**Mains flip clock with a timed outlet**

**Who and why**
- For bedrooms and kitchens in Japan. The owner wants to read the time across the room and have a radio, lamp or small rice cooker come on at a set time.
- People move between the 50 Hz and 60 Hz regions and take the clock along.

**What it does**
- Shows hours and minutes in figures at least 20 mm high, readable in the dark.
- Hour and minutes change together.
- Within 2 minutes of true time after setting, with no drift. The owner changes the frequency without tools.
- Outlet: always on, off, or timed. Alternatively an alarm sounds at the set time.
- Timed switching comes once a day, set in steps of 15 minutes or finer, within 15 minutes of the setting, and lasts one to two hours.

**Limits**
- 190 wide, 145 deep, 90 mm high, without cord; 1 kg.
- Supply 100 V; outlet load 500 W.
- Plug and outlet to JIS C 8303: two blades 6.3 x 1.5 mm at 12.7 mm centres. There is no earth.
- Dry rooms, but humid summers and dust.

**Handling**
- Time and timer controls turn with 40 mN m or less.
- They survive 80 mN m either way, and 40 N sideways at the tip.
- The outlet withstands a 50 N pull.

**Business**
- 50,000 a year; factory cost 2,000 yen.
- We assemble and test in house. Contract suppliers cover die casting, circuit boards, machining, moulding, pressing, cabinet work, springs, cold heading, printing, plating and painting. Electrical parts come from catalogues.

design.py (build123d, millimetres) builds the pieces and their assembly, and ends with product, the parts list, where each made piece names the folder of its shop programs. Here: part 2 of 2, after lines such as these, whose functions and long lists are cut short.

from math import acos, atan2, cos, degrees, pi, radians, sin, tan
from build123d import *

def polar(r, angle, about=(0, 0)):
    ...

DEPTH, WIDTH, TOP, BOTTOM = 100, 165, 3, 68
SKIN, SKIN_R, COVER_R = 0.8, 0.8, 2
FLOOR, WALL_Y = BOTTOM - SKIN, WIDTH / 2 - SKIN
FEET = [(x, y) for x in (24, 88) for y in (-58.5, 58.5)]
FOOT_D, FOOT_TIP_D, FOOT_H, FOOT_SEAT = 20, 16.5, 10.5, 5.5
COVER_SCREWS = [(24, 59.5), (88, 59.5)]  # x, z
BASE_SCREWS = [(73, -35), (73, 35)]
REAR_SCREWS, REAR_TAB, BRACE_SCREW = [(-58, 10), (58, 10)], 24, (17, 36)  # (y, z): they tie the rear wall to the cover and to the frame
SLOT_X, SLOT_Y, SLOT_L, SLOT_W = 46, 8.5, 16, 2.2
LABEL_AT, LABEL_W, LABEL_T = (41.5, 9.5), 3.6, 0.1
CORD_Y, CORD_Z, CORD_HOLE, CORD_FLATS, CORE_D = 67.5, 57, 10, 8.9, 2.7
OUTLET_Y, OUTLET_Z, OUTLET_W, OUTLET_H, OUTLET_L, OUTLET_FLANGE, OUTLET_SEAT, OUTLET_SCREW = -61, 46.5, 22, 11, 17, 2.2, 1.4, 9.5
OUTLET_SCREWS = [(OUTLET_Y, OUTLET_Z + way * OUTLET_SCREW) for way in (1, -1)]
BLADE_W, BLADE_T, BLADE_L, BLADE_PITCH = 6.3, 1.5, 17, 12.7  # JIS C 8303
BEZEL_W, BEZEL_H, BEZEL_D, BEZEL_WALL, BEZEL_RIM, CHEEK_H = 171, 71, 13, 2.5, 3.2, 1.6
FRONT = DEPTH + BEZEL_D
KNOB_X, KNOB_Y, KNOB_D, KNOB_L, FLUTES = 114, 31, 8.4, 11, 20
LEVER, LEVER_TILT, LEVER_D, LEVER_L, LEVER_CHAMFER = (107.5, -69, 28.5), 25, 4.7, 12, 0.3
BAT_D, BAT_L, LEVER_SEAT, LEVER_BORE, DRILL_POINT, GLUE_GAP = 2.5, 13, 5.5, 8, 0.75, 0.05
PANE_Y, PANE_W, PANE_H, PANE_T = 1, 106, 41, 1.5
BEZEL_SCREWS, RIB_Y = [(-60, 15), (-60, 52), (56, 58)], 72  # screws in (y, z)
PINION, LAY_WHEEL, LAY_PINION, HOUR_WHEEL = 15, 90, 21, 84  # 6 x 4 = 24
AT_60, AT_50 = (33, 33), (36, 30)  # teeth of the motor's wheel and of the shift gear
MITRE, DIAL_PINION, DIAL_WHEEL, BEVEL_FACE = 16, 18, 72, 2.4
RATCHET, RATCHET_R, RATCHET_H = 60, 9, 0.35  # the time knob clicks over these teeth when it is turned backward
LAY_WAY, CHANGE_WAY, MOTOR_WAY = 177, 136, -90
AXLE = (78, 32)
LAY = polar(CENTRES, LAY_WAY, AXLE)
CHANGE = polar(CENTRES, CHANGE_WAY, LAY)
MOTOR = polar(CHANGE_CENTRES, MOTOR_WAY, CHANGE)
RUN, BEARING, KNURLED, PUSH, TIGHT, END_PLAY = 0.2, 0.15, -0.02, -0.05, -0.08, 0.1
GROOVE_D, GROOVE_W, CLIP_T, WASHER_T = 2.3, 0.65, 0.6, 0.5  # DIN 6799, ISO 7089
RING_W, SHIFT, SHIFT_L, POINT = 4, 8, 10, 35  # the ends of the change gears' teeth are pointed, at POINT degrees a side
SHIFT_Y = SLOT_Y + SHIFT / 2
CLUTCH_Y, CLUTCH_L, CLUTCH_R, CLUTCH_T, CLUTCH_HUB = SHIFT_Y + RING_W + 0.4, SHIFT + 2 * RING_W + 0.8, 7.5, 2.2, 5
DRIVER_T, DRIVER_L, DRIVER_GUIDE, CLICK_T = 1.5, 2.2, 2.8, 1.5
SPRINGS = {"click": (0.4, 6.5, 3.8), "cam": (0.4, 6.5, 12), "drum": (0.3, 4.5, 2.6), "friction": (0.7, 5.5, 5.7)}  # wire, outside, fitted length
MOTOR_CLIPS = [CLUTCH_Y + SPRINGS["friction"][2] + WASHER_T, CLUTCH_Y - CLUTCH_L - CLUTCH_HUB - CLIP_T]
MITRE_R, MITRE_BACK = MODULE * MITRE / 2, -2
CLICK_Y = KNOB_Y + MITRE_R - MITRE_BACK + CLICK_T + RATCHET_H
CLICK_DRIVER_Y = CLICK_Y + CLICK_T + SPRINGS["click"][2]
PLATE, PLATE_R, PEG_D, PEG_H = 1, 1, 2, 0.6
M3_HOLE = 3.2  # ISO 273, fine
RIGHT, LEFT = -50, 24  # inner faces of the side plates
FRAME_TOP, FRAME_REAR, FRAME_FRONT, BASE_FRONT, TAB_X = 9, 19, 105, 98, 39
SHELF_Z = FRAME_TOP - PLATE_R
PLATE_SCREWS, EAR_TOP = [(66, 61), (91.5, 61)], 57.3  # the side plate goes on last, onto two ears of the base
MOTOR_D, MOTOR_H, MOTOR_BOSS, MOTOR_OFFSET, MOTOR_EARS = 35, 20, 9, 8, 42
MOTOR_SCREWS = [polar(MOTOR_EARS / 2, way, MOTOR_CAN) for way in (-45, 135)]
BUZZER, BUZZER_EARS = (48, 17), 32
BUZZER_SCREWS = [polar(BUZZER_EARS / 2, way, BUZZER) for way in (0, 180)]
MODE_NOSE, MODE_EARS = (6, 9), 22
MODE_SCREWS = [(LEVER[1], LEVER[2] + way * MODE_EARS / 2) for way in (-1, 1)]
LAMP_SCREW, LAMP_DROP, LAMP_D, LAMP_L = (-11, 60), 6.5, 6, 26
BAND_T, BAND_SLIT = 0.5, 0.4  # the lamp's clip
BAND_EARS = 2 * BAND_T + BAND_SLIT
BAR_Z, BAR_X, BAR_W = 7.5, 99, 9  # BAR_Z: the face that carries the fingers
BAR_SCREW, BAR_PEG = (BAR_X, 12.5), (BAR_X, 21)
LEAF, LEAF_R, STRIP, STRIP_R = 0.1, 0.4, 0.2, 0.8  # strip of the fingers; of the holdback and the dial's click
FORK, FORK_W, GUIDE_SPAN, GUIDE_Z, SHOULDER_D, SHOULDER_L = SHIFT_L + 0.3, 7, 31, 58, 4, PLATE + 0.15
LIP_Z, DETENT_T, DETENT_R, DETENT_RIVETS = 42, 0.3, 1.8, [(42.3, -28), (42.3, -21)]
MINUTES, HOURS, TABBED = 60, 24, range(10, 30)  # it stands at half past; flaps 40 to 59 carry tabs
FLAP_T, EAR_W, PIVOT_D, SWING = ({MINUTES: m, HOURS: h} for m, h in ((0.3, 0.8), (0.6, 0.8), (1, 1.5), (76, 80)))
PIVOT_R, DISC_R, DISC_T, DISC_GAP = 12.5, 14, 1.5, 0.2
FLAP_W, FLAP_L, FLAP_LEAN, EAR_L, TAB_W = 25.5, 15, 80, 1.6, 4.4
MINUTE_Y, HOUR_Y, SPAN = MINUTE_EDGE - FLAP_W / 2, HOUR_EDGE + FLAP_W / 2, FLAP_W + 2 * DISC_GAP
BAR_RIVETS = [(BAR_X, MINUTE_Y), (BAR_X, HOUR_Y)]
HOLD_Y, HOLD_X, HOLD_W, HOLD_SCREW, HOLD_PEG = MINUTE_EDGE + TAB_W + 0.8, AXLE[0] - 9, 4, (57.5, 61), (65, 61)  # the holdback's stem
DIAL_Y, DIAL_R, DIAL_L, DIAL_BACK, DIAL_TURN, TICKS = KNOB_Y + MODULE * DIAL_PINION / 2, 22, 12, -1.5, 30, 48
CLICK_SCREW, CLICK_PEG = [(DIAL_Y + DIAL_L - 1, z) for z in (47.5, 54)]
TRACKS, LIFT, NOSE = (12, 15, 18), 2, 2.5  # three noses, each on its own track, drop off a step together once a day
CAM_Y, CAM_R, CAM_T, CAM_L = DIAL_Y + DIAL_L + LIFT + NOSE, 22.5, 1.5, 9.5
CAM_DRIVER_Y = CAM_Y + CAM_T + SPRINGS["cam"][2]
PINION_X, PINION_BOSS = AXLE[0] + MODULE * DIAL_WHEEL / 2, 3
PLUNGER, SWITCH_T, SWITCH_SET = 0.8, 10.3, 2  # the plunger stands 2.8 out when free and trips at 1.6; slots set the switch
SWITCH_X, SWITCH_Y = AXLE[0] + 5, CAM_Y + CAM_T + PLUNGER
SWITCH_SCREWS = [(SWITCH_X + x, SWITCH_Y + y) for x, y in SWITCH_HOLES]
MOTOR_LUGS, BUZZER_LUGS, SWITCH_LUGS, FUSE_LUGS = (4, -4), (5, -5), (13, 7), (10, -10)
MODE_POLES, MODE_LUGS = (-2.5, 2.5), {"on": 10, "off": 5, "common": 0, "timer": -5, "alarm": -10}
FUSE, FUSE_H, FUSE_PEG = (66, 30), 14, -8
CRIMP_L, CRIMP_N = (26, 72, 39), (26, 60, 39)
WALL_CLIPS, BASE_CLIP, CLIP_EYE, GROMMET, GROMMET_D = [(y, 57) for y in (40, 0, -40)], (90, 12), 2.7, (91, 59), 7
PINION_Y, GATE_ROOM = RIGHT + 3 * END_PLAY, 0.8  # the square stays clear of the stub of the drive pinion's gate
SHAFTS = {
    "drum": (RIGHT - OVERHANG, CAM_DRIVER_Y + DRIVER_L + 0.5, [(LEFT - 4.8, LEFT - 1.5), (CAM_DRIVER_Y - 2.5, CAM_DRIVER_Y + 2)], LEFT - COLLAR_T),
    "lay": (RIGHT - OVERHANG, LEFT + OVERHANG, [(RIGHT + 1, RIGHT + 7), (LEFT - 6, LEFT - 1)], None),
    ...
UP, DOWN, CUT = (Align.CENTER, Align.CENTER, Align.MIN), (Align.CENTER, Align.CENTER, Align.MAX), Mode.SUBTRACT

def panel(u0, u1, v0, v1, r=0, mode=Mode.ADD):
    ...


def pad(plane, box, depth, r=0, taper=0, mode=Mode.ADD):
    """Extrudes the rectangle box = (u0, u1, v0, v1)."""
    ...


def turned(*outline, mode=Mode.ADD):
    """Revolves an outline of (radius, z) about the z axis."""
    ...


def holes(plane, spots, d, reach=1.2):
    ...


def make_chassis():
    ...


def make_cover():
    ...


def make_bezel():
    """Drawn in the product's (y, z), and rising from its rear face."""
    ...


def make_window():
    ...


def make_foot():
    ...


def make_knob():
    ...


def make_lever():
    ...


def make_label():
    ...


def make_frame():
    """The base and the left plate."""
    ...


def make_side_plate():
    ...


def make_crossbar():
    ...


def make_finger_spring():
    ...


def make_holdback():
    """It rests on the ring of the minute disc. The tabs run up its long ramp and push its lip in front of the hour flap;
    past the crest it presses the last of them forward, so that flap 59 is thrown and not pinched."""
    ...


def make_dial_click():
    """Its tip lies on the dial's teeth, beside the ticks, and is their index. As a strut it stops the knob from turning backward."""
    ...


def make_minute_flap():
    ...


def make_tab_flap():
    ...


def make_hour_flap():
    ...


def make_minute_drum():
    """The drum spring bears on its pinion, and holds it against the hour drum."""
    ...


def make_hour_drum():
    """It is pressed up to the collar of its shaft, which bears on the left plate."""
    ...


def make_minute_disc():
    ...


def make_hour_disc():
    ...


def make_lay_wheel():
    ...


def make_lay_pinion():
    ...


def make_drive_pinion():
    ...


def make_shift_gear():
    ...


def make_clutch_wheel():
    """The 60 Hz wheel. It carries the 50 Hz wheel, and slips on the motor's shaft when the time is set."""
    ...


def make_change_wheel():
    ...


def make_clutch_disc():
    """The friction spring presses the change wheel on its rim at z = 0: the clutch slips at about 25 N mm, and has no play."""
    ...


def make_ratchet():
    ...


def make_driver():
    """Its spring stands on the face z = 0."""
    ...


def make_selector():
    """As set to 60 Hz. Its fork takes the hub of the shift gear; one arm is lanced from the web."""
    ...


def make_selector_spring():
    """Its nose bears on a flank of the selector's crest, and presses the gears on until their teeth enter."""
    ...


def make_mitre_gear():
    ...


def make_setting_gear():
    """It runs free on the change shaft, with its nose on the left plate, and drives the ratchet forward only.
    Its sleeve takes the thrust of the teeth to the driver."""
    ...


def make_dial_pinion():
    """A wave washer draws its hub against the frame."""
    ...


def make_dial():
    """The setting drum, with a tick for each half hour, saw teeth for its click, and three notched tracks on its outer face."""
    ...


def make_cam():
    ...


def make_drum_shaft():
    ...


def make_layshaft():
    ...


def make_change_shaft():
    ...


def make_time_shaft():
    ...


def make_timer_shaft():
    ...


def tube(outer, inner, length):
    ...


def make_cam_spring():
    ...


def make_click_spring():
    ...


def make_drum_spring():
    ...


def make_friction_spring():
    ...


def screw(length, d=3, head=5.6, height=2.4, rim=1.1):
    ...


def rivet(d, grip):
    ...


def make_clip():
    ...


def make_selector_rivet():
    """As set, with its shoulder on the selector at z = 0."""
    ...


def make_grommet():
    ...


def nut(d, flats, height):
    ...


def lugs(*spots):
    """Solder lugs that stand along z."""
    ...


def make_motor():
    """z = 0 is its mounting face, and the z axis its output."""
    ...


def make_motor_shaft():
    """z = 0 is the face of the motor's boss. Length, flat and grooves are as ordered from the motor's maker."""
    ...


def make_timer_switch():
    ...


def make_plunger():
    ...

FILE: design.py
def make_mode_switch():
    """z = 0 lies against the back of the flange."""
    pivot = LEVER[0] - FRAME_FRONT + PLATE
    with BuildPart() as switch:
        Box(10, MODE_EARS + 6, 10, align=DOWN)
        pad(Plane.XY, [way * size / 2 for size in MODE_NOSE for way in (-1, 1)], pivot + 1, 0.5)
        holes(Plane.XY, [(0, z - LEVER[2]) for _, z in MODE_SCREWS], 3, 4.5)
        holes(Plane.XY.offset(pivot), [(0, 0)], 4.1, 2.1)
        lugs(*[(x, y, -10) for x in MODE_POLES for y in MODE_LUGS.values()])
    return switch.part


def make_bat():
    with BuildPart() as bat:
        Sphere(2)
        Cylinder((BAT_D - GLUE_GAP) / 2, BAT_L, align=UP)
    return bat.part


def make_outlet():
    with BuildPart() as outlet:
        pad(Plane.XY, (-14, 14, -7.5, OUTLET_SCREW + 3.5), -OUTLET_FLANGE, 1)
        pad(Plane.XY, (-5, 5, -OUTLET_SCREW - 4.5, 0), -OUTLET_FLANGE, 3)
        pad(Plane.XY, (-OUTLET_W / 2, OUTLET_W / 2, -OUTLET_H / 2, OUTLET_H / 2), OUTLET_L, 1)
        screws = [(0, z - OUTLET_Z) for _, z in OUTLET_SCREWS]
        holes(Plane.XY, screws, 3.2, OUTLET_FLANGE)
        holes(Plane.XY.offset(-OUTLET_FLANGE), screws, 5.8, OUTLET_FLANGE - OUTLET_SEAT)
        with Locations((0, 0, -OUTLET_FLANGE)), GridLocations(BLADE_PITCH, 0, 2, 1):
            Box(2.2, 7, BLADE_L + 0.5, align=UP, mode=CUT)  # JIS C 8303 face
        lugs(*[(way * BLADE_PITCH / 2, 0, OUTLET_L + 2.5) for way in (-1, 1)])
    return outlet.part


def make_buzzer():
    with BuildPart() as buzzer:
        Box(24, 16, 14, align=UP)
        with BuildSketch():
            SlotCenterToCenter(BUZZER_EARS, 7)
            with GridLocations(BUZZER_EARS, 0, 2, 1):
                Circle(1.6, mode=CUT)
        extrude(amount=1)
        lugs(*[(x, 0, 14) for x in BUZZER_LUGS])
    return buzzer.part


def make_fuse_block():
    with BuildPart() as block:
        pad(Plane.XY, (-5.5, 5.5, -13, 13), FUSE_H, 1)
        holes(Plane.XY, [(0, 0)], 3, 5.5)
        with Locations((0, FUSE_PEG)):
            Cylinder(1.1, SKIN, align=DOWN)
        lugs(*[(0, y, FUSE_H) for y in FUSE_LUGS])
    return block.part


def make_lead_clip():
    """The leads pass along x."""
    with BuildPart() as clip:
        Box(8, 11, 2 * CLIP_EYE, align=UP)
        with Locations((0, 0, CLIP_EYE)):
            Box(8, 8.6, 3, mode=CUT)
    return clip.part


def make_lamp():
    with BuildPart() as lamp:
        Cylinder(LAMP_D / 2, LAMP_L)
        fillet(lamp.edges().group_by(Axis.Z)[0], 2.5)
    return lamp.part


def make_lamp_clip():
    """A band with two ears, whose slit is still open when it grips the lamp. Its screw hole is the x axis."""
    with BuildPart() as clip:
        with BuildSketch(Plane.XZ):
            panel(0, BAND_EARS, -LAMP_DROP, 3.5)
            with Locations((LAMP_D / 2 + BAND_T, -LAMP_DROP)):
                Circle(LAMP_D / 2 + BAND_T)
                Circle(LAMP_D / 2, mode=CUT)
            panel(BAND_T, BAND_T + BAND_SLIT, -LAMP_DROP, 3.5, mode=CUT)
        extrude(amount=3.5, both=True)
        holes(Plane.YZ, [(0, 0)], M3_HOLE, BAND_EARS)
    return clip.part

def make_bushing():
    with BuildPart() as bushing:
        neck, grip = CORD_HOLE / 2 - 0.1, SKIN + 0.2  # room for the wall's paint
        turned((0, 0), (neck, 0), (neck, grip), (neck + 0.6, grip), (neck - 0.5, 5), (0, 5))
        Box(CORD_FLATS - 0.2, 20, 20, mode=Mode.INTERSECT)
        Cylinder(6.75, 6, align=DOWN)
        fillet(bushing.edges().group_by(Axis.Z)[0], 2)
        with BuildSketch():
            SlotCenterToCenter(CORE_D, CORE_D - 0.1)
        extrude(amount=6, both=True, mode=CUT)
        for x in (-2.8, 2.8):  # the seams of the wedge that grips the cord
            pad(Plane.XY, (x - 0.1, x + 0.1, 2, 7), -6, mode=CUT)
    return bushing.part


def make_crimp():
    """Size CE5, whose skirt takes five leads."""
    with BuildPart() as cap:
        turned((4.75, 0), (5.25, 0), (5.25, 12), (3.25, 15), (3.25, 25), (0, 25), (0, 13), (4.75, 11))
    return cap.part


def make_plug():
    with BuildPart() as plug:
        pad(Plane.YZ, (-10, 10, -5.5, 5.5), -26, 2.5, taper=3)
        pad(Plane.YZ.offset(-26), (-5, 5, -3.2, 3.2), -9, 2.5, taper=5)
        for way in (-1, 1):  # finger grips
            for x in (-6, -15):
                pad(Plane.XZ.offset(way * 8.4), (x - 7, x, -2.5, 2.5), way * 2, 1, mode=CUT)
        with Locations((0, -BLADE_PITCH / 2), (0, BLADE_PITCH / 2)):
            Box(8, BLADE_T, BLADE_W, mode=CUT)
    return plug.part


def make_blade():
    with BuildPart() as blade:
        with BuildSketch(Plane.XZ) as outline:
            panel(-4, BLADE_L, -BLADE_W / 2, BLADE_W / 2)
            fillet(outline.vertices().group_by(Axis.X)[-1], 1.5)
            with Locations((11.7, 0)):
                Circle(1.5, mode=CUT)
        extrude(amount=BLADE_T / 2, both=True)
    return blade.part


# Places

def on_y(at, y, way=1, turn=0):
    """The piece's z along way * y through at = (x, z); its x is turned from +x toward +z."""
    return Plane((at[0], y, at[1]), x_dir=(cos(radians(turn)), 0, sin(radians(turn))), z_dir=(0, way, 0)).location


def on_x(at, x, way=1, turn=0):
    """The piece's z along way * x through at = (y, z); its x is turned from +y toward +z."""
    return Plane((x, *at), x_dir=(0, cos(radians(turn)), sin(radians(turn))), z_dir=(way, 0, 0)).location


def meshed(turn, count, mate, way):
    """The turn of a gear of `mate` teeth, which lies toward `way` from one of `count` teeth."""
    return way + 180 + ((way - turn) * count + 180) / mate


def flap_angles(count, k):
    """The angle of flap k's pivot round the drum, counted back from the finger, and its swing from the radius."""
    pivot = (k + 0.5) * 360 / count
    return pivot, max(-SWING[count], min(SWING[count], (270 if k else FLAP_LEAN) - pivot))


def flap_place(count, k, y):
    pivot, swing = flap_angles(count, k)
    return on_y(polar(PIVOT_R, -pivot, AXLE), y, turn=-pivot - swing) * Plane.ZX.location


if __name__ == "__main__":
    TIME_KNOB, TIMER_KNOB, LAY_TURN = (KNOB_Y, CHANGE[1]), (KNOB_Y, AXLE[1]), meshed(0, PINION, LAY_WHEEL, LAY_WAY)
    lever_at = Pos(LEVER) * Rot(0, 90 + LEVER_TILT, 0)
    plug_at = Pos(-41, -70, 12.1) * Rot(0, 17, 0) * Rot(110, 0, 0)
    lamp_at = (BASE_FRONT + LAMP_D / 2 + BAND_T, LAMP_SCREW[1] - LAMP_DROP)
    foot, knob, driver, clip, blade, crimp, lead_clip = make_foot(), make_knob(), make_driver(), make_clip(), make_blade(), make_crimp(), make_lead_clip()
    minute_flap, tab_flap, hour_flap = make_minute_flap(), make_tab_flap(), make_hour_flap()
    m3x4, m3x8, m3x14, truss, tapping = screw(4), screw(8), screw(14), screw(4, 3, 6.7, 1.9, 0.5), screw(6.5, 2.2, 4.2, 1.8, 0.9)
    washer, m3_nut, selector_rivet = tube(7, 3.2, WASHER_T), nut(3, 5.5, 2.4), make_selector_rivet()
    m3x5, finger_rivet, detent_rivet = screw(5), rivet(2, PLATE + LEAF), rivet(2, PLATE + DETENT_T)

    assembly = Compound(children=[
        Pos() * make_chassis(),  # Chassis-1
        Pos() * make_cover(),  # Cover-1
        on_x((0, 0), DEPTH) * make_bezel(),  # Bezel-1
        on_x((PANE_Y, AXLE[1]), FRONT - BEZEL_WALL - PANE_T) * make_window(),  # Window-1
        *[on_x(at, FRAME_FRONT - PLATE, -1) * tapping for at in BEZEL_SCREWS],  # Bezel screw
        *[Pos(*at, BOTTOM) * Rot(Z=90) * foot for at in FEET],  # Foot
        *[Pos(*at, BOTTOM + FOOT_SEAT) * m3x8 for at in FEET],  # Foot screw
        *[on_y(at, way * WIDTH / 2, way) * truss for way in (-1, 1) for at in COVER_SCREWS],  # Cover screw
        *[Pos(*at, BOTTOM) * m3x4 for at in BASE_SCREWS],  # Base screw
        Pos(*LABEL_AT, BOTTOM) * make_label(),  # Label-1
        Pos() * make_frame(),  # Frame-1
        Pos() * make_side_plate(),  # Side plate-1
        *[on_y(at, RIGHT - PLATE, -1) * m3x4 for at in PLATE_SCREWS],  # Plate screw
        *[on_x(at, 0, -1) * m3x4 for at in (*REAR_SCREWS, BRACE_SCREW)],  # Rear screw
        Pos() * make_crossbar(),  # Crossbar-1
        Pos() * make_finger_spring(),  # Finger spring-1
        *[Pos(*at, BAR_Z + LEAF) * finger_rivet for at in BAR_RIVETS],  # Leaf rivet
        *[on_y(BAR_SCREW, y + way * PLATE, way) * m3x4 for y, way in ((RIGHT, -1), (LEFT, 1))],  # Crossbar screw
        Pos() * make_holdback(),  # Holdback-1
        on_y(HOLD_SCREW, HOLD_Y, -1) * m3x4,  # Leaf screw-1
        on_y(AXLE, SHAFTS["drum"][0]) * make_drum_shaft(),  # Drum shaft-1
        on_y(AXLE, MINUTE_Y - SPAN / 2) * make_minute_drum(),  # Minute drum-1
        on_y(AXLE, MINUTE_Y + SPAN / 2) * make_minute_disc(),  # Minute disc-1
        on_y(AXLE, HOUR_Y + SPAN / 2, -1) * make_hour_drum(),  # Hour drum-1
        on_y(AXLE, HOUR_Y - SPAN / 2, -1) * make_hour_disc(),  # Hour disc-1
        on_y(AXLE, RIGHT) * make_drum_spring(),  # Drum spring-1
        *[flap_place(MINUTES, k, MINUTE_Y) * minute_flap for k in range(MINUTES) if k not in TABBED],  # Minute flap
        *[flap_place(MINUTES, k, MINUTE_Y) * tab_flap for k in TABBED],  # Tab flap
        *[flap_place(HOURS, k, HOUR_Y) * hour_flap for k in range(HOURS)],  # Hour flap
        on_y(LAY, SHAFTS["lay"][0]) * make_layshaft(),  # Layshaft-1
        on_y(LAY, RIGHT + END_PLAY, turn=LAY_TURN) * make_lay_wheel(),  # Lay wheel-1
        on_y(LAY, LEFT - 2 * END_PLAY, -1, meshed(0, HOUR_WHEEL, LAY_PINION, LAY_WAY)) * make_lay_pinion(),  # Lay pinion-1
        on_y(CHANGE, SHAFTS["change"][0]) * make_change_shaft(),  # Change shaft-1
        on_y(CHANGE, PINION_Y, turn=meshed(LAY_TURN, LAY_WHEEL, PINION, CHANGE_WAY)) * make_drive_pinion(),  # Drive pinion-1
        on_y(CHANGE, SHIFT_Y, turn=MOTOR_WAY) * make_shift_gear(),  # Shift gear-1
        Pos() * make_selector(),  # Selector-1
        *[on_x((y, GUIDE_Z), SLOT_X + PLATE / 2) * selector_rivet for y in (SHIFT_Y, SHIFT_Y - GUIDE_SPAN)],  # Selector rivet
        Pos() * make_selector_spring(),  # Selector spring-1
        *[Pos(*at, LIP_Z + PLATE) * detent_rivet for at in DETENT_RIVETS],  # Spring rivet
        on_y(MOTOR, LEFT + PLATE, -1) * make_motor(),  # Motor-1
        on_y(MOTOR, LEFT, -1, MOTOR_WAY) * make_motor_shaft(),  # Motor shaft-1
        *[on_y(at, LEFT + PLATE + 1) * m3x4 for at in MOTOR_SCREWS],  # Motor screw
        *[on_y(MOTOR, y) * clip for y in MOTOR_CLIPS],  # Motor clip
        on_y(MOTOR, MOTOR_CLIPS[0] - WASHER_T) * washer,  # Washer-1
        on_y(MOTOR, CLUTCH_Y) * make_friction_spring(),  # Friction spring-1
        on_y(MOTOR, CLUTCH_Y, -1, MOTOR_WAY) * make_clutch_wheel(),  # Clutch wheel-1
        on_y(MOTOR, CLUTCH_Y - CLUTCH_L + RING_W, -1, MOTOR_WAY) * make_change_wheel(),  # Change wheel-1
        on_y(MOTOR, CLUTCH_Y - CLUTCH_L, -1, MOTOR_WAY) * make_clutch_disc(),  # Clutch disc-1
        on_y(CHANGE, KNOB_Y + MITRE_R, -1) * make_setting_gear(),  # Setting gear-1
        on_y(CHANGE, CLICK_Y) * make_ratchet(),  # Ratchet-1
        on_y(CHANGE, CLICK_Y + CLICK_T) * make_click_spring(),  # Click spring-1
        on_y(CHANGE, CLICK_DRIVER_Y) * driver,  # Driver-1
        on_x(TIME_KNOB, CHANGE[0] + MITRE_R, -1, 180 / MITRE) * make_mitre_gear(),  # Mitre gear-1
        on_x(TIME_KNOB, SHAFTS["time"][0]) * make_time_shaft(),  # Time shaft-1
        *[on_x(at, KNOB_X) * knob for at in (TIME_KNOB, TIMER_KNOB)],  # Knob
        on_x(TIMER_KNOB, SHAFTS["timer"][0]) * make_timer_shaft(),  # Timer shaft-1
        on_x(TIMER_KNOB, FRAME_FRONT) * washer,  # Wave washer-1
        on_x(TIMER_KNOB, PINION_X, -1, 180 / DIAL_PINION) * make_dial_pinion(),  # Dial pinion-1
        on_y(AXLE, DIAL_Y, -1, DIAL_TURN) * make_dial(),  # Dial-1
        Pos() * make_dial_click(),  # Dial click-1
        on_x(CLICK_SCREW, FRAME_FRONT + STRIP) * m3x4,  # Leaf screw-2
        on_y(AXLE, CAM_Y) * make_cam(),  # Cam-1
        on_y(AXLE, CAM_Y + CAM_T) * make_cam_spring(),  # Cam spring-1
        on_y(AXLE, CAM_DRIVER_Y) * driver,  # Driver-2
        Pos(SWITCH_X, SWITCH_Y, SHELF_Z) * make_timer_switch(),  # Timer switch-1
        Pos(SWITCH_X, SWITCH_Y, SHELF_Z + SWITCH_T / 2 - 2) * make_plunger(),  # Plunger-1
        *[Pos(*at, SHELF_Z + SWITCH_T) * m3x14 for at in SWITCH_SCREWS],  # Switch screw
        *[Pos(*at, SHELF_Z - PLATE) * Rot(X=180) * m3_nut for at in SWITCH_SCREWS],  # Switch nut
        on_x(LEVER[1:], FRAME_FRONT - PLATE) * make_mode_switch(),  # Mode switch-1
        lever_at * make_bat(),  # Bat-1
        *[on_x(at, FRAME_FRONT) * m3x4 for at in MODE_SCREWS],  # Mode screw
        lever_at * Pos(Z=LEVER_SEAT) * make_lever(),  # Lever-1
        on_y(BUZZER, RIGHT - PLATE, -1) * make_buzzer(),  # Buzzer-1
        *[on_y(at, RIGHT - PLATE - 1, -1) * washer for at in BUZZER_SCREWS],  # Lock washer
        *[on_y(at, RIGHT - PLATE - 1 - WASHER_T, -1) * m3x4 for at in BUZZER_SCREWS],  # Buzzer screw
        on_y(lamp_at, LAMP_SCREW[0]) * make_lamp(),  # Lamp-1
        Pos(BASE_FRONT, *LAMP_SCREW) * make_lamp_clip(),  # Lamp clip-1
        on_x(LAMP_SCREW, BASE_FRONT + BAND_EARS) * m3x4,  # Lamp screw-1
        on_x((OUTLET_Y, OUTLET_Z), 0) * make_outlet(),  # Outlet-1
        *[on_x(at, -OUTLET_SEAT, -1) * m3x5 for at in OUTLET_SCREWS],  # Outlet screw
        on_x((CORD_Y, CORD_Z), 0) * make_bushing(),  # Cord bushing-1
        on_x(FUSE, SKIN) * make_fuse_block(),  # Fuse block-1
        on_x(FUSE, 0, -1) * m3x5,  # Fuse screw-1
        *[on_x(at, SKIN) * lead_clip for at in WALL_CLIPS],  # Wall clip
        Pos(*BASE_CLIP, FLOOR - PLATE) * Rot(180, 0, 90) * lead_clip,  # Base clip-1
        on_y(GROMMET, LEFT) * make_grommet(),  # Grommet-1
        *[Pos(at) * crimp for at in (CRIMP_L, CRIMP_N)],  # Crimp cap
        plug_at * make_plug(),  # Plug-1
        *[plug_at * Pos(Y=way * BLADE_PITCH / 2) * blade for way in (-1, 1)],  # Plug blade
    ])

    def made(name, material, finish, **more):
        return {name: {"folder": name.lower().replace(" ", "_"), "material": material, "finish": finish, **more}}

    def bought(names, what, finish=None, **more):
        return {name: {"bought": what, **({"finish": finish} if finish else {}), **more} for name in names.split(", ")}

    def copies(name, count):
        return [f"{name}-{k + 1}" for k in range(count)]

    def xyz(at, y):
        return [at[0], y, at[1]]

    def joint(name, kind, at, axis, on="case", **more):
        return {"name": name, "type": kind, "on": on, "moves": name, "at": list(at), "axis": axis, **more}

    def gears(follows, drive, ratio, *between):
        return {"follows": follows, "drive": drive, "ratio": ratio, "between": between}

    def put(names, way=None, travel=40, **more):
        return {"put": names.split(", ") if isinstance(names, str) else names, **({"from": way, "travel": travel} if way else {}), **more}

    def lead(colour, *points, d=2.6):
        """A wire through these points, which runs at each as from the one before to the one after."""
        ways = [Vector(b) - Vector(a) for a, b in zip(points[:1] + points, points[1:] + points[-1:])]
        return {"d": d, "finish": f"{colour} plastic", "through": [["case", list(p), list(w.normalized())] for p, w in zip(points, ways)]}

    X, Y, Z, BACK_X, BACK_Y, BACK_Z = [1, 0, 0], [0, 1, 0], [0, 0, 1], [-1, 0, 0], [0, -1, 0], [0, 0, -1]
    bat_way = Vector(X).rotate(Axis.Y, LEVER_TILT)
    ACETAL, NYLON, BLACK, STEEL = "acetal (POM)", "PA6", "#17181b plastic", "steel DC01"
    MOTOR_UNIT = "synchronous gear motor 100 V 1.5 W, class II, impedance protected, one way, clockwise seen on its shaft, 60 N mm, 1 turn an hour at 60 Hz"
    TIMER_UNIT, MODE_UNIT = "microswitch 125 V 10 A, V size, 1 N, normally closed", "lever switch 125 V 10 A, 2 poles, 4 positions, reinforced insulation"
    plain = copies("Minute flap", MINUTES - len(TABBED))
    minute_flaps, hour_flaps = plain[:TABBED[0]] + copies("Tab flap", len(TABBED)) + plain[TABBED[0]:], copies("Hour flap", HOURS)

    def flap_joints(names, drum, y, step):
        """A flap swings through its whole range once the drive has brought it to the finger and those before it have fallen."""
        (pivots, swings), limit = zip(*[flap_angles(len(names), k) for k in range(len(names))]), SWING[len(names)]
        for k, name in enumerate(names):
            fallen = {other: swings[j] - swings[j - k] for j, other in enumerate(names) if j != k and swings[j] != swings[j - k]}
            yield joint(name, "hinge", xyz(polar(PIVOT_R, -pivots[k], AXLE), y), BACK_Y, drum, slack=True,
                        range=[swings[k] - limit, swings[k] + limit], after={"drive": k * step, "time knob": k * step, **fallen})

    # The lever gives the outlet live (on), nothing (off) or timed live (timer); its second pole gives the buzzer timed live (alarm)
    # The sleeves over the solder lugs are not drawn
    live, neutral = [(x, y, z + 20) for x, y, z in (CRIMP_L, CRIMP_N)]  # in the barrels of the crimp caps, which hang on these leads

    motor_lugs = [(MOTOR[0] + x, LEFT + PLATE + MOTOR_H + 3, MOTOR[1]) for x in MOTOR_LUGS]
    common, timed = [(SWITCH_X - 28, SWITCH_Y + y, SHELF_Z + SWITCH_T / 2) for y in SWITCH_LUGS]
    to_outlet, to_buzzer = [{name: (FRAME_FRONT - PLATE - 13, LEVER[1] + y, LEVER[2] + z) for name, z in MODE_LUGS.items()} for y in MODE_POLES]
    outlet = [(OUTLET_L + 5.5, OUTLET_Y + way * BLADE_PITCH / 2, OUTLET_Z) for way in (-1, 1)]
    buzzer = [(BUZZER[0] + x, RIGHT - PLATE - 17, BUZZER[1]) for x in BUZZER_LUGS]
    lamp = [(lamp_at[0] + x, LAMP_SCREW[0] + LAMP_L / 2, lamp_at[1]) for x in (1, -1)]
    fuse = [(SKIN + FUSE_H + 3, FUSE[0], FUSE[1] + z) for z in FUSE_LUGS]
    along_wall = [[(SKIN + CLIP_EYE, y + end, z + side) for y, z in WALL_CLIPS for end in (5, -5)] for side in (-2.8, 0, 2.8)]
    to_lamp = [[(GROMMET[0] + x, y, GROMMET[1]) for y in (28, 21)] + [(BASE_CLIP[0] + x, BASE_CLIP[1] + y, FLOOR - PLATE - CLIP_EYE) for y in (4, -4)] for x in (1.1, -1.1)]
    hank = [(-102, -58, 22), (-116, -20, 6), (-112, 20, 2), (-80, 30, 2), (-48, 31, 2), (-37, 37, 5), (-48, 41, 10), (-80, 35, 8), (-108, 33, 6), (-115, 36, 9), (-106, 39, 12), (-78, 42, 8), (-49, 49, 5),
            (-43, 51, 9), (-49, 52, 13), (-78, 46, 13), (-106, 43, 16), (-113, 46, 13), (-106, 49, 9), (-79, 52, 7), (-54, 62, 9), (-49, 64, 13), (-54, 66, 17), (-80, 56, 13), (-108, 54, 9),
            (-114, 56, 5), (-106, 58, 2), (-85, 62, 9), (-64, 68, 25), (-43, 71, 41), (-22, 70, 53), (-7, CORD_Y, CORD_Z), (5, CORD_Y, CORD_Z)]
    tail = [tuple((plug_at * Pos(x, 0, 0)).position) for x in (-35, -42)]
    ends = {1: [(13, 69, 54), (20, 67, 46), fuse[0]], -1: [(12, 63, 53), (15, 58, 40), (22, 59, 32), (26, 60, 38), neutral]}
    cord = [lead("#8f918c", *[(x, y + way * CORE_D / 2, z) for x, y, z in tail + hank], *end, d=CORE_D) for way, end in ends.items()]

    product = {
        "name": "Flip clock with timer outlet",
        "yearly": 50000,
        "pieces": {
            **made("Chassis", STEEL, "#3a3c42 paint"), **made("Cover", STEEL, "#2e3135 paint"), **made("Bezel", "ABS V0", "#2c2f33 plastic"),
            **made("Window", "acrylic", "clear"), **made("Foot", "PVC", BLACK), **made("Knob", "ABS", "chrome"),
            **made("Lever", "aluminium 6061-T6", "aluminium"), **made("Label", "PET", "white plastic"),
            **made("Frame", STEEL, "zinc steel"), **made("Side plate", STEEL, "zinc steel"), **made("Crossbar", STEEL, "zinc steel"), **made("Selector", STEEL, "zinc steel"),
            **{k: v for name in ("Finger spring", "Holdback") for k, v in made(name, "phosphor bronze", "bronze", flexible=True).items()},
            **{k: v for name in ("Selector spring", "Dial click") for k, v in made(name, "stainless spring steel 301", "steel", flexible=True).items()},
            **made("Minute flap", "PVC", BLACK), **made("Tab flap", "PVC", BLACK), **made("Hour flap", "PVC", BLACK),
            **made("Mitre gear", "PA6-GF30", BLACK), **made("Driver", "PA6-GF30", BLACK),
            **{k: v for name in ("Minute drum", "Minute disc", "Hour drum", "Hour disc", "Dial") for k, v in made(name, ACETAL, BLACK).items()},
            **{k: v for name in ("Lay wheel", "Clutch wheel", "Change wheel", "Setting gear") for k, v in made(name, ACETAL, "white plastic").items()},
            **{k: v for name in ("Drive pinion", "Lay pinion", "Shift gear", "Clutch disc", "Ratchet", "Dial pinion", "Cam") for k, v in made(name, NYLON, "#e8e0c8 plastic").items()},
            **{k: v for name in ("Drum shaft", "Layshaft", "Change shaft", "Time shaft", "Timer shaft") for k, v in made(name, "brass C260", "brass").items()},
            **{k: v for name in ("Cam spring", "Click spring", "Drum spring", "Friction spring") for k, v in made(name, "spring steel", "steel").items()},
            **bought("Cover screw", "truss head screw M3x4, cross recess", "blackened steel", material="steel", threads=[{"male": True, "d": 3, "pitch": 0.5, "from": [0, 0, 0], "to": [0, 0, -4]}]),
            **bought("Base screw, Rear screw", "ISO7045 M3x4", "blackened steel"), **bought("Fuse screw, Outlet screw", "ISO7045 M3x5", "blackened steel"), **bought("Foot screw", "ISO7045 M3x8"),
            # The screws of motor and timer switch are locked with varnish once they are set
            **bought("Switch screw", "ISO7045 M3x14"), **bought("Switch nut", "ISO4032 M3"), **bought("Lock washer", "DIN137 M3"),
            **bought("Wave washer", "wave spring washer 3.2 x 7 x 0.15, 0.8 high when free, 9 N", "steel", material="spring steel", grams=0.04),
            **bought("Plate screw, Crossbar screw, Leaf screw, Mode screw, Motor screw, Buzzer screw, Lamp screw", "ISO7045 M3x4"), **bought("Bezel screw", "TAPPING 2.2x6.5"),
            **bought("Leaf rivet", "RIVET 2x1.1"), **bought("Spring rivet", "RIVET 2x1.3"),
            **bought("Selector rivet", "shoulder rivet, shoulder 4 x 1.15, tail 3", "zinc steel", material="steel", grams=0.5, set=True),
            **bought("Motor clip", "DIN6799 2.3"), **bought("Washer", "ISO7089 M3"),
            **bought("Motor", MOTOR_UNIT, "zinc steel", material="steel", grams=70), **bought("Motor shaft", MOTOR_UNIT, "steel", material="steel", grams=2),
            **bought("Timer switch", TIMER_UNIT, BLACK, material="bakelite", grams=6), **bought("Plunger", TIMER_UNIT, "red plastic", material="bakelite", grams=0.1),
            **bought("Mode switch", MODE_UNIT, BLACK, material="bakelite", grams=7,
                     threads=[{"male": False, "d": 3, "pitch": 0.5, "from": [0, z - LEVER[2], 0], "to": [0, z - LEVER[2], -4.5]} for _, z in MODE_SCREWS]),
            **bought("Bat", MODE_UNIT, "chrome", material="brass", grams=0.7), **bought("Grommet", "grommet for a 7 mm hole in 1 mm sheet", "black rubber", material="rubber", grams=0.2),
            **bought("Buzzer", "buzzer 100 V AC 1 W, class II", BLACK, grams=20), **bought("Lamp", "neon lamp 100 V 0.1 W, sleeved with its resistor", "clear", material="glass", grams=1),
            **bought("Fuse block", "covered fuse block with fuse 5 x 20, 250 V 6.3 A", BLACK, material="PBT-GF30", grams=5, threads=[{"male": False, "d": 3, "pitch": 0.5, "from": [0, 0, 0], "to": [0, 0, 5.5]}]),
            **bought("Wall clip, Base clip", "self-adhesive cable clip 8 x 11", "white plastic", material="PA6", grams=0.2),
            **bought("Lamp clip", "nylon cable clip 6 mm", "white plastic", material="PA6", grams=0.2),
            **bought("Outlet", "panel outlet JIS C 8303 125 V 15 A", BLACK, material="bakelite", grams=8),
            **bought("Cord bushing", "strain relief bushing for flat cord, 10 x 8.9 double-D hole", BLACK, material="PA6", grams=1),
            **bought("Crimp cap", "closed-end crimp connector 5.5 mm2", "white plastic", material="PA6", grams=1),
            **bought("Plug", "cord set with two-blade plug JIS C 8303 125 V 7 A", "#9a9f9f plastic", material="PVC", grams=9),
            **bought("Plug blade", "cord set with two-blade plug JIS C 8303 125 V 7 A", "nickel", material="brass", grams=1.5),
        },
        "bodies": {
            "case": ["Chassis-1"],
            "drive": ["Clutch wheel-1", "Change wheel-1"], "clutch": ["Motor shaft-1", "Clutch disc-1", "Washer-1", *copies("Motor clip", 2)],
            "change shaft": ["Change shaft-1", "Drive pinion-1", "Driver-1"], "shift": ["Shift gear-1"], "click": ["Ratchet-1"], "setting gear": ["Setting gear-1"],
            "selector": ["Selector-1", *copies("Selector rivet", 2)], "layshaft": ["Layshaft-1", "Lay wheel-1", "Lay pinion-1"],
            "minutes": ["Minute drum-1", "Minute disc-1"], "hours": ["Hour drum-1", "Hour disc-1", "Drum shaft-1", "Driver-2"],
            "cam": ["Cam-1"], "plunger": ["Plunger-1"], "dial": ["Dial-1"], "lever": ["Bat-1", "Lever-1"],
            "time knob": ["Knob-1", "Time shaft-1", "Mitre gear-1"], "timer knob": ["Knob-2", "Timer shaft-1", "Wave washer-1", "Dial pinion-1"],
            **{name: [name] for name in minute_flaps + hour_flaps},
        },
        "joins": [
            # Knurls and D flats carry the torque; jigs set how far each piece is pressed on
            *[[a + "-1", b + "-1", "press"] for a, b in (("Minute disc", "Minute drum"), ("Hour disc", "Hour drum"), ("Hour drum", "Drum shaft"), ("Lay wheel", "Layshaft"), ("Lay pinion", "Layshaft"),
                                                       ("Drive pinion", "Change shaft"), ("Driver", "Change shaft"), ("Change wheel", "Clutch wheel"), ("Clutch disc", "Motor shaft"),
                                                       ("Mitre gear", "Time shaft"), ("Knob", "Time shaft"), ("Dial pinion", "Timer shaft"))],
            ["Driver-2", "Drum shaft-1", "press"], ["Knob-2", "Timer shaft-1", "press"], *[[name, "Selector-1", "stake"] for name in copies("Selector rivet", 2)],
            ["Base clip-1", "Frame-1", "glue"], *[[name, "Chassis-1", "glue"] for name in copies("Wall clip", len(WALL_CLIPS))],
            ["Lever-1", "Bat-1", "glue"], ["Window-1", "Bezel-1", "glue"], ["Label-1", "Chassis-1", "glue"], ["Cord bushing-1", "Chassis-1", "snap"], ["Lamp clip-1", "Lamp-1", "clamp"],
        ],
        "joints": [
            # The motor's shaft turns the wheels through the friction clutch. "drive" turns both, and "clutch" is the slip between them when the time is set
            joint("drive", "hinge", xyz(MOTOR, CLUTCH_Y), Y),
            joint("clutch", "hinge", xyz(MOTOR, CLUTCH_Y), Y, "drive", holds_by=["Clutch disc-1", "Change wheel-1"]),
            joint("change shaft", "hinge", xyz(CHANGE, 0), Y),
            joint("click", "slide", xyz(CHANGE, CLICK_Y), Y, "change shaft", range=[0, RATCHET_H + 0.1]),
            joint("setting gear", "hinge", xyz(CHANGE, KNOB_Y), Y),  # forward it drives the change shaft through the ratchet; backward it slips
            joint("selector", "slide", xyz(CHANGE, SHIFT_Y), Y, range=[-SHIFT, 0], holds_by=["Selector spring-1", "Selector-1"]),
            joint("shift", "slide", xyz(CHANGE, SHIFT_Y), Y, "change shaft", range=[-SHIFT, 0]),
            joint("layshaft", "hinge", xyz(LAY, 0), Y),
            joint("minutes", "hinge", xyz(AXLE, MINUTE_Y), Y),
            joint("hours", "hinge", xyz(AXLE, HOUR_Y), Y),
            joint("time knob", "hinge", (KNOB_X, *TIME_KNOB), X),
            joint("timer knob", "hinge", (KNOB_X, *TIMER_KNOB), X, holds_by=["Dial pinion-1", "Frame-1"]),
            joint("dial", "hinge", xyz(AXLE, DIAL_Y), Y),  # its click lets it turn the positive way only
            joint("cam", "slide", xyz(AXLE, CAM_Y), Y, "hours", range=[-LIFT, 0]),
            joint("plunger", "slide", (SWITCH_X, SWITCH_Y, SHELF_Z + SWITCH_T / 2), Y, range=[-LIFT, 0]),
            joint("lever", "hinge", LEVER, BACK_Y, range=[0, 2 * LEVER_TILT], holds_by=["Bat-1", "Mode switch-1"]),
            *flap_joints(minute_flaps, "minutes", MINUTE_Y, 360 / MINUTES), *flap_joints(hour_flaps, "hours", HOUR_Y, 360),
        ],
        "stops": [{"joint": "selector", "at": at, "between": ["Selector rivet-1", "Frame-1"]} for at in (-SHIFT, 0)],
        "couples": [
            gears("shift", "selector", 1, "Shift gear-1", "Selector-1"),  # a fork carries the gear along
            gears("change shaft", "drive", -AT_60[0] / AT_60[1], "Shift gear-1", "Clutch wheel-1"),  # at 50 Hz the change wheel meshes instead, 36 to 30
            gears("layshaft", "change shaft", -PINION / LAY_WHEEL, "Lay wheel-1", "Drive pinion-1"),
            gears("minutes", "layshaft", -LAY_WHEEL / PINION, "Minute drum-1", "Lay wheel-1"),
            gears("hours", "layshaft", -LAY_PINION / HOUR_WHEEL, "Hour drum-1", "Lay pinion-1"),
            gears("setting gear", "time knob", -1, "Setting gear-1", "Mitre gear-1"),
            gears("dial", "timer knob", -DIAL_PINION / DIAL_WHEEL, "Dial-1", "Dial pinion-1"),
        ],
        "followers": [
            {"joint": "click", "between": ["Ratchet-1", "Setting gear-1"], "toward": -1},
            {"joint": "cam", "between": ["Cam-1", "Dial-1"], "toward": -1},
            {"joint": "plunger", "between": ["Plunger-1", "Cam-1"], "toward": -1},
        ],
        # The flaps slide down their fingers and fall by their weight, and the tabs push the holdback aside
        "plucks": [*[["Finger spring-1", name] for name in minute_flaps + hour_flaps], *[["Holdback-1", name] for name in copies("Tab flap", len(TABBED))], ["Dial click-1", "Dial-1"]],
        "springs": [
            {"copy": "Friction spring-1", "from": ["drive", xyz(MOTOR, CLUTCH_Y)], "to": ["clutch", xyz(MOTOR, MOTOR_CLIPS[0] - WASHER_T)]},
            {"copy": "Cam spring-1", "from": ["cam", xyz(AXLE, CAM_Y + CAM_T)], "to": ["hours", xyz(AXLE, CAM_DRIVER_Y)]},
            {"copy": "Drum spring-1", "from": ["case", xyz(AXLE, RIGHT)], "to": ["minutes", xyz(AXLE, RIGHT + SPRINGS["drum"][2])]},
            {"copy": "Click spring-1", "from": ["click", xyz(CHANGE, CLICK_Y + CLICK_T)], "to": ["change shaft", xyz(CHANGE, CLICK_DRIVER_Y)]},
        ],
        "cables": [
            *cord,
            lead("red", fuse[1], (26, 72, 20), (27, 74, 29), (26, 72, 38), live),
            lead("red", live, (27, 72, 37), (32, 71, 27), (40, 68, 18), common),
            lead("red", live, (26, 71, 37), (28, 67, 30), (29, 56, 31), motor_lugs[0]),
            lead("white", neutral, (25, 60, 37), (23, 58, 30), (20, 53, 31), motor_lugs[1]),
            lead("white", neutral, (25, 59, 37), (18, 55, 35), (8, 53, 48), *along_wall[0], (11, -51, 55), (21, -57, 55), (26, -56, 50), outlet[1]),
            lead("red", live, (25, 72, 37), (22, 63, 28), (11, 55, 36), (5, 54, 51), *along_wall[1], (11, -54, 58), (30, -65, 56), (60, -72, 44), (80, -72, 39), to_outlet["on"]),
            lead("orange", timed, (34, 57, 14), (12, 52, 24), (4, 57, 45), (4, 53, 58), *along_wall[2], (11, -55, 61), (30, -62, 60), (60, -66, 46), (80, -66, 29), to_buzzer["common"]),
            lead("orange", to_buzzer["common"], (86, -67, 27), (86, -71, 24.5), to_outlet["timer"]),
            lead("red", to_outlet["common"], (80, -73, 30), (56, -73, 38), (34, -68, 46), outlet[0]),
            lead("blue", to_buzzer["alarm"], (80, -68, 18), (60, -72, 17), buzzer[0]),
            lead("white", outlet[1], (28, -59, 41), (36, -71, 24), buzzer[1]),
            lead("red", live, (27, 71, 37), (36, 68, 36), (48, 58, 58), (80, 45, 61), (91, 35, 61), *to_lamp[0], (97, 5, 61), (102.5, 7, 55), lamp[0], d=2),
            lead("white", neutral, (27, 60, 37), (36, 57, 36), (47, 53, 59), (79, 42, 60), (88, 34, 61), *to_lamp[1], (94, 4, 58.5), (100, 6, 54.5), lamp[1], d=2),
        ],
        "order": [
            # A comb holds the flaps until their disc is on, and the leads are joined before the cover is fitted
            {"group": "minute drum", "steps": [put("Minute drum-1"), put(minute_flaps[::2], Y), put(minute_flaps[1::2], Y), put("Minute disc-1", Y)]},
            {"group": "hour drum", "steps": [put("Hour drum-1"), put("Drum shaft-1", Y, 85), put(hour_flaps[::2], BACK_Y), put(hour_flaps[1::2], BACK_Y), put("Hour disc-1", BACK_Y, 55)]},
            {"group": "crossbar", "steps": [put("Crossbar-1"), put("Finger spring-1", Z), put(copies("Leaf rivet", 2), Z)]},
            {"group": "change wheels", "steps": [put("Clutch wheel-1"), put("Change wheel-1", BACK_Y)]},
            {"group": "layshaft", "steps": [put("Layshaft-1"), put("Lay wheel-1", BACK_Y), put("Lay pinion-1", Y)]},
            {"group": "change shaft", "steps": [put("Change shaft-1"), put("Drive pinion-1", BACK_Y)]},
            {"group": "front", "steps": [put("Bezel-1"), put("Window-1", BACK_X)]},
            # Each spring, drum and shaft goes on from the open right side, and the side plate closes it
            {"group": "movement", "steps": [
                put("Frame-1"), put("Selector-1", BACK_X), put(copies("Selector rivet", 2), X, 10), put("Selector spring-1", BACK_Z), put(copies("Spring rivet", 2), BACK_Z, 10),
                put("Base clip-1", BACK_Z, 70), put("Grommet-1", BACK_Y, 10),
                put("Mitre gear-1", Y), put("Time shaft-1", X, 100), put("Dial pinion-1", BACK_X, 25), put("Wave washer-1", X), put("Timer shaft-1", X),
                put("Motor-1, Motor shaft-1", Y), put(copies("Motor screw", 2), Y), put("Motor clip-1", X, 10), put("Washer-1", BACK_Y), put("Friction spring-1", BACK_Y),
                put("@change wheels", BACK_Y), put("Clutch disc-1", BACK_Y), put("Motor clip-2", X, 10),
                put("Shift gear-1", Z), put("@change shaft", BACK_Y, 105),
                put("@hour drum", BACK_Y, 125), put("Holdback-1", BACK_Y, 50), put("Leaf screw-1", BACK_Y), put("@minute drum", BACK_Y, 50),
                put("@layshaft", BACK_Y, 85), put("Drum spring-1", BACK_Y), put("@crossbar", path=[[0, -0.8, 0], [40, 0, 0]]), put("Crossbar screw-2", Y),
                put("Side plate-1", BACK_Y), put("Plate screw-1, Plate screw-2, Crossbar screw-1", BACK_Y),
                put("Setting gear-1", Y), put("Ratchet-1", Y), put("Click spring-1", Y), put("Driver-1", Y),
                put("Dial-1", Y, 60), put("Dial click-1", X), put("Leaf screw-2", X),
                put("Cam-1", Y), put("Timer switch-1, Plunger-1", Y), put(copies("Switch screw", 2), Z, 15), put(copies("Switch nut", 2), BACK_Z),
                put("Cam spring-1", Y), put("Driver-2", Y),  # pressed on with the dial at the time that the flaps show, and the noses at the step
                put("Mode switch-1, Bat-1", path=[[-5, 0, 0], list(-15 * bat_way)]), put(copies("Mode screw", 2), X),
                put("Lamp clip-1", X), put("Lamp-1", Y, 20), put("Lamp screw-1", X),
                put("@front", X), put(copies("Bezel screw", 3), BACK_X, 12), put(copies("Knob", 2), X), put("Lever-1", list(bat_way)),
                put("Buzzer-1", BACK_Y), put(copies("Lock washer", 2), BACK_Y), put(copies("Buzzer screw", 2), BACK_Y)]},
            put("Chassis-1"), put(copies("Foot", 4), Z), put(copies("Foot screw", 4), Z), put("Outlet-1", BACK_X), put(copies("Outlet screw", 2), BACK_X),
            put("Fuse block-1", X), put("Fuse screw-1", BACK_X), put(copies("Wall clip", len(WALL_CLIPS)), X),
            put("Plug-1, Plug blade-1, Plug blade-2", BACK_X), put("Cord bushing-1", BACK_X),
            put("@movement", BACK_Z, 80), put(copies("Base screw", 2), Z), put("Rear screw-3", BACK_X), put(copies("Crimp cap", 2), BACK_Z, 70),
            put("Cover-1", BACK_Z, 80), put("Cover screw-1, Cover screw-2", BACK_Y), put("Cover screw-3, Cover screw-4", Y), put(copies("Rear screw", 2), BACK_X), put("Label-1", Z),
        ],
        "show": [
            {"light": True, "seconds": 0.5},
            *[{"move": {"drive": 6 * k, "time knob": 6 * k, "clutch": -6 * max(0, k - 5), minute_flaps[k - 1]: 2 * SWING[MINUTES]}, "seconds": 0.25, "steady": True} for k in range(1, 11)],
            {"move": {"timer knob": -120}, "seconds": 1.2},
            {"move": {"lever": 2 * LEVER_TILT}, "seconds": 1},
            {"move": {"selector": -SHIFT}, "seconds": 1},
        ],
        "spec": {
            "volts": 100, "watts": 2.6, "grams": 840, "size": [None, BEZEL_W, BOTTOM + FOOT_H],
            "work": [{"drive": "selector", "by": "finger", "out": "shift", "travel": SHIFT}],
            "loads": [{"joint": "time knob", "newton_metres": 0.08}, {"on": "Knob-1", "newtons": 40, "way": Y}, {"on": "Outlet-1", "newtons": 50, "way": BACK_X}],
        },
    }
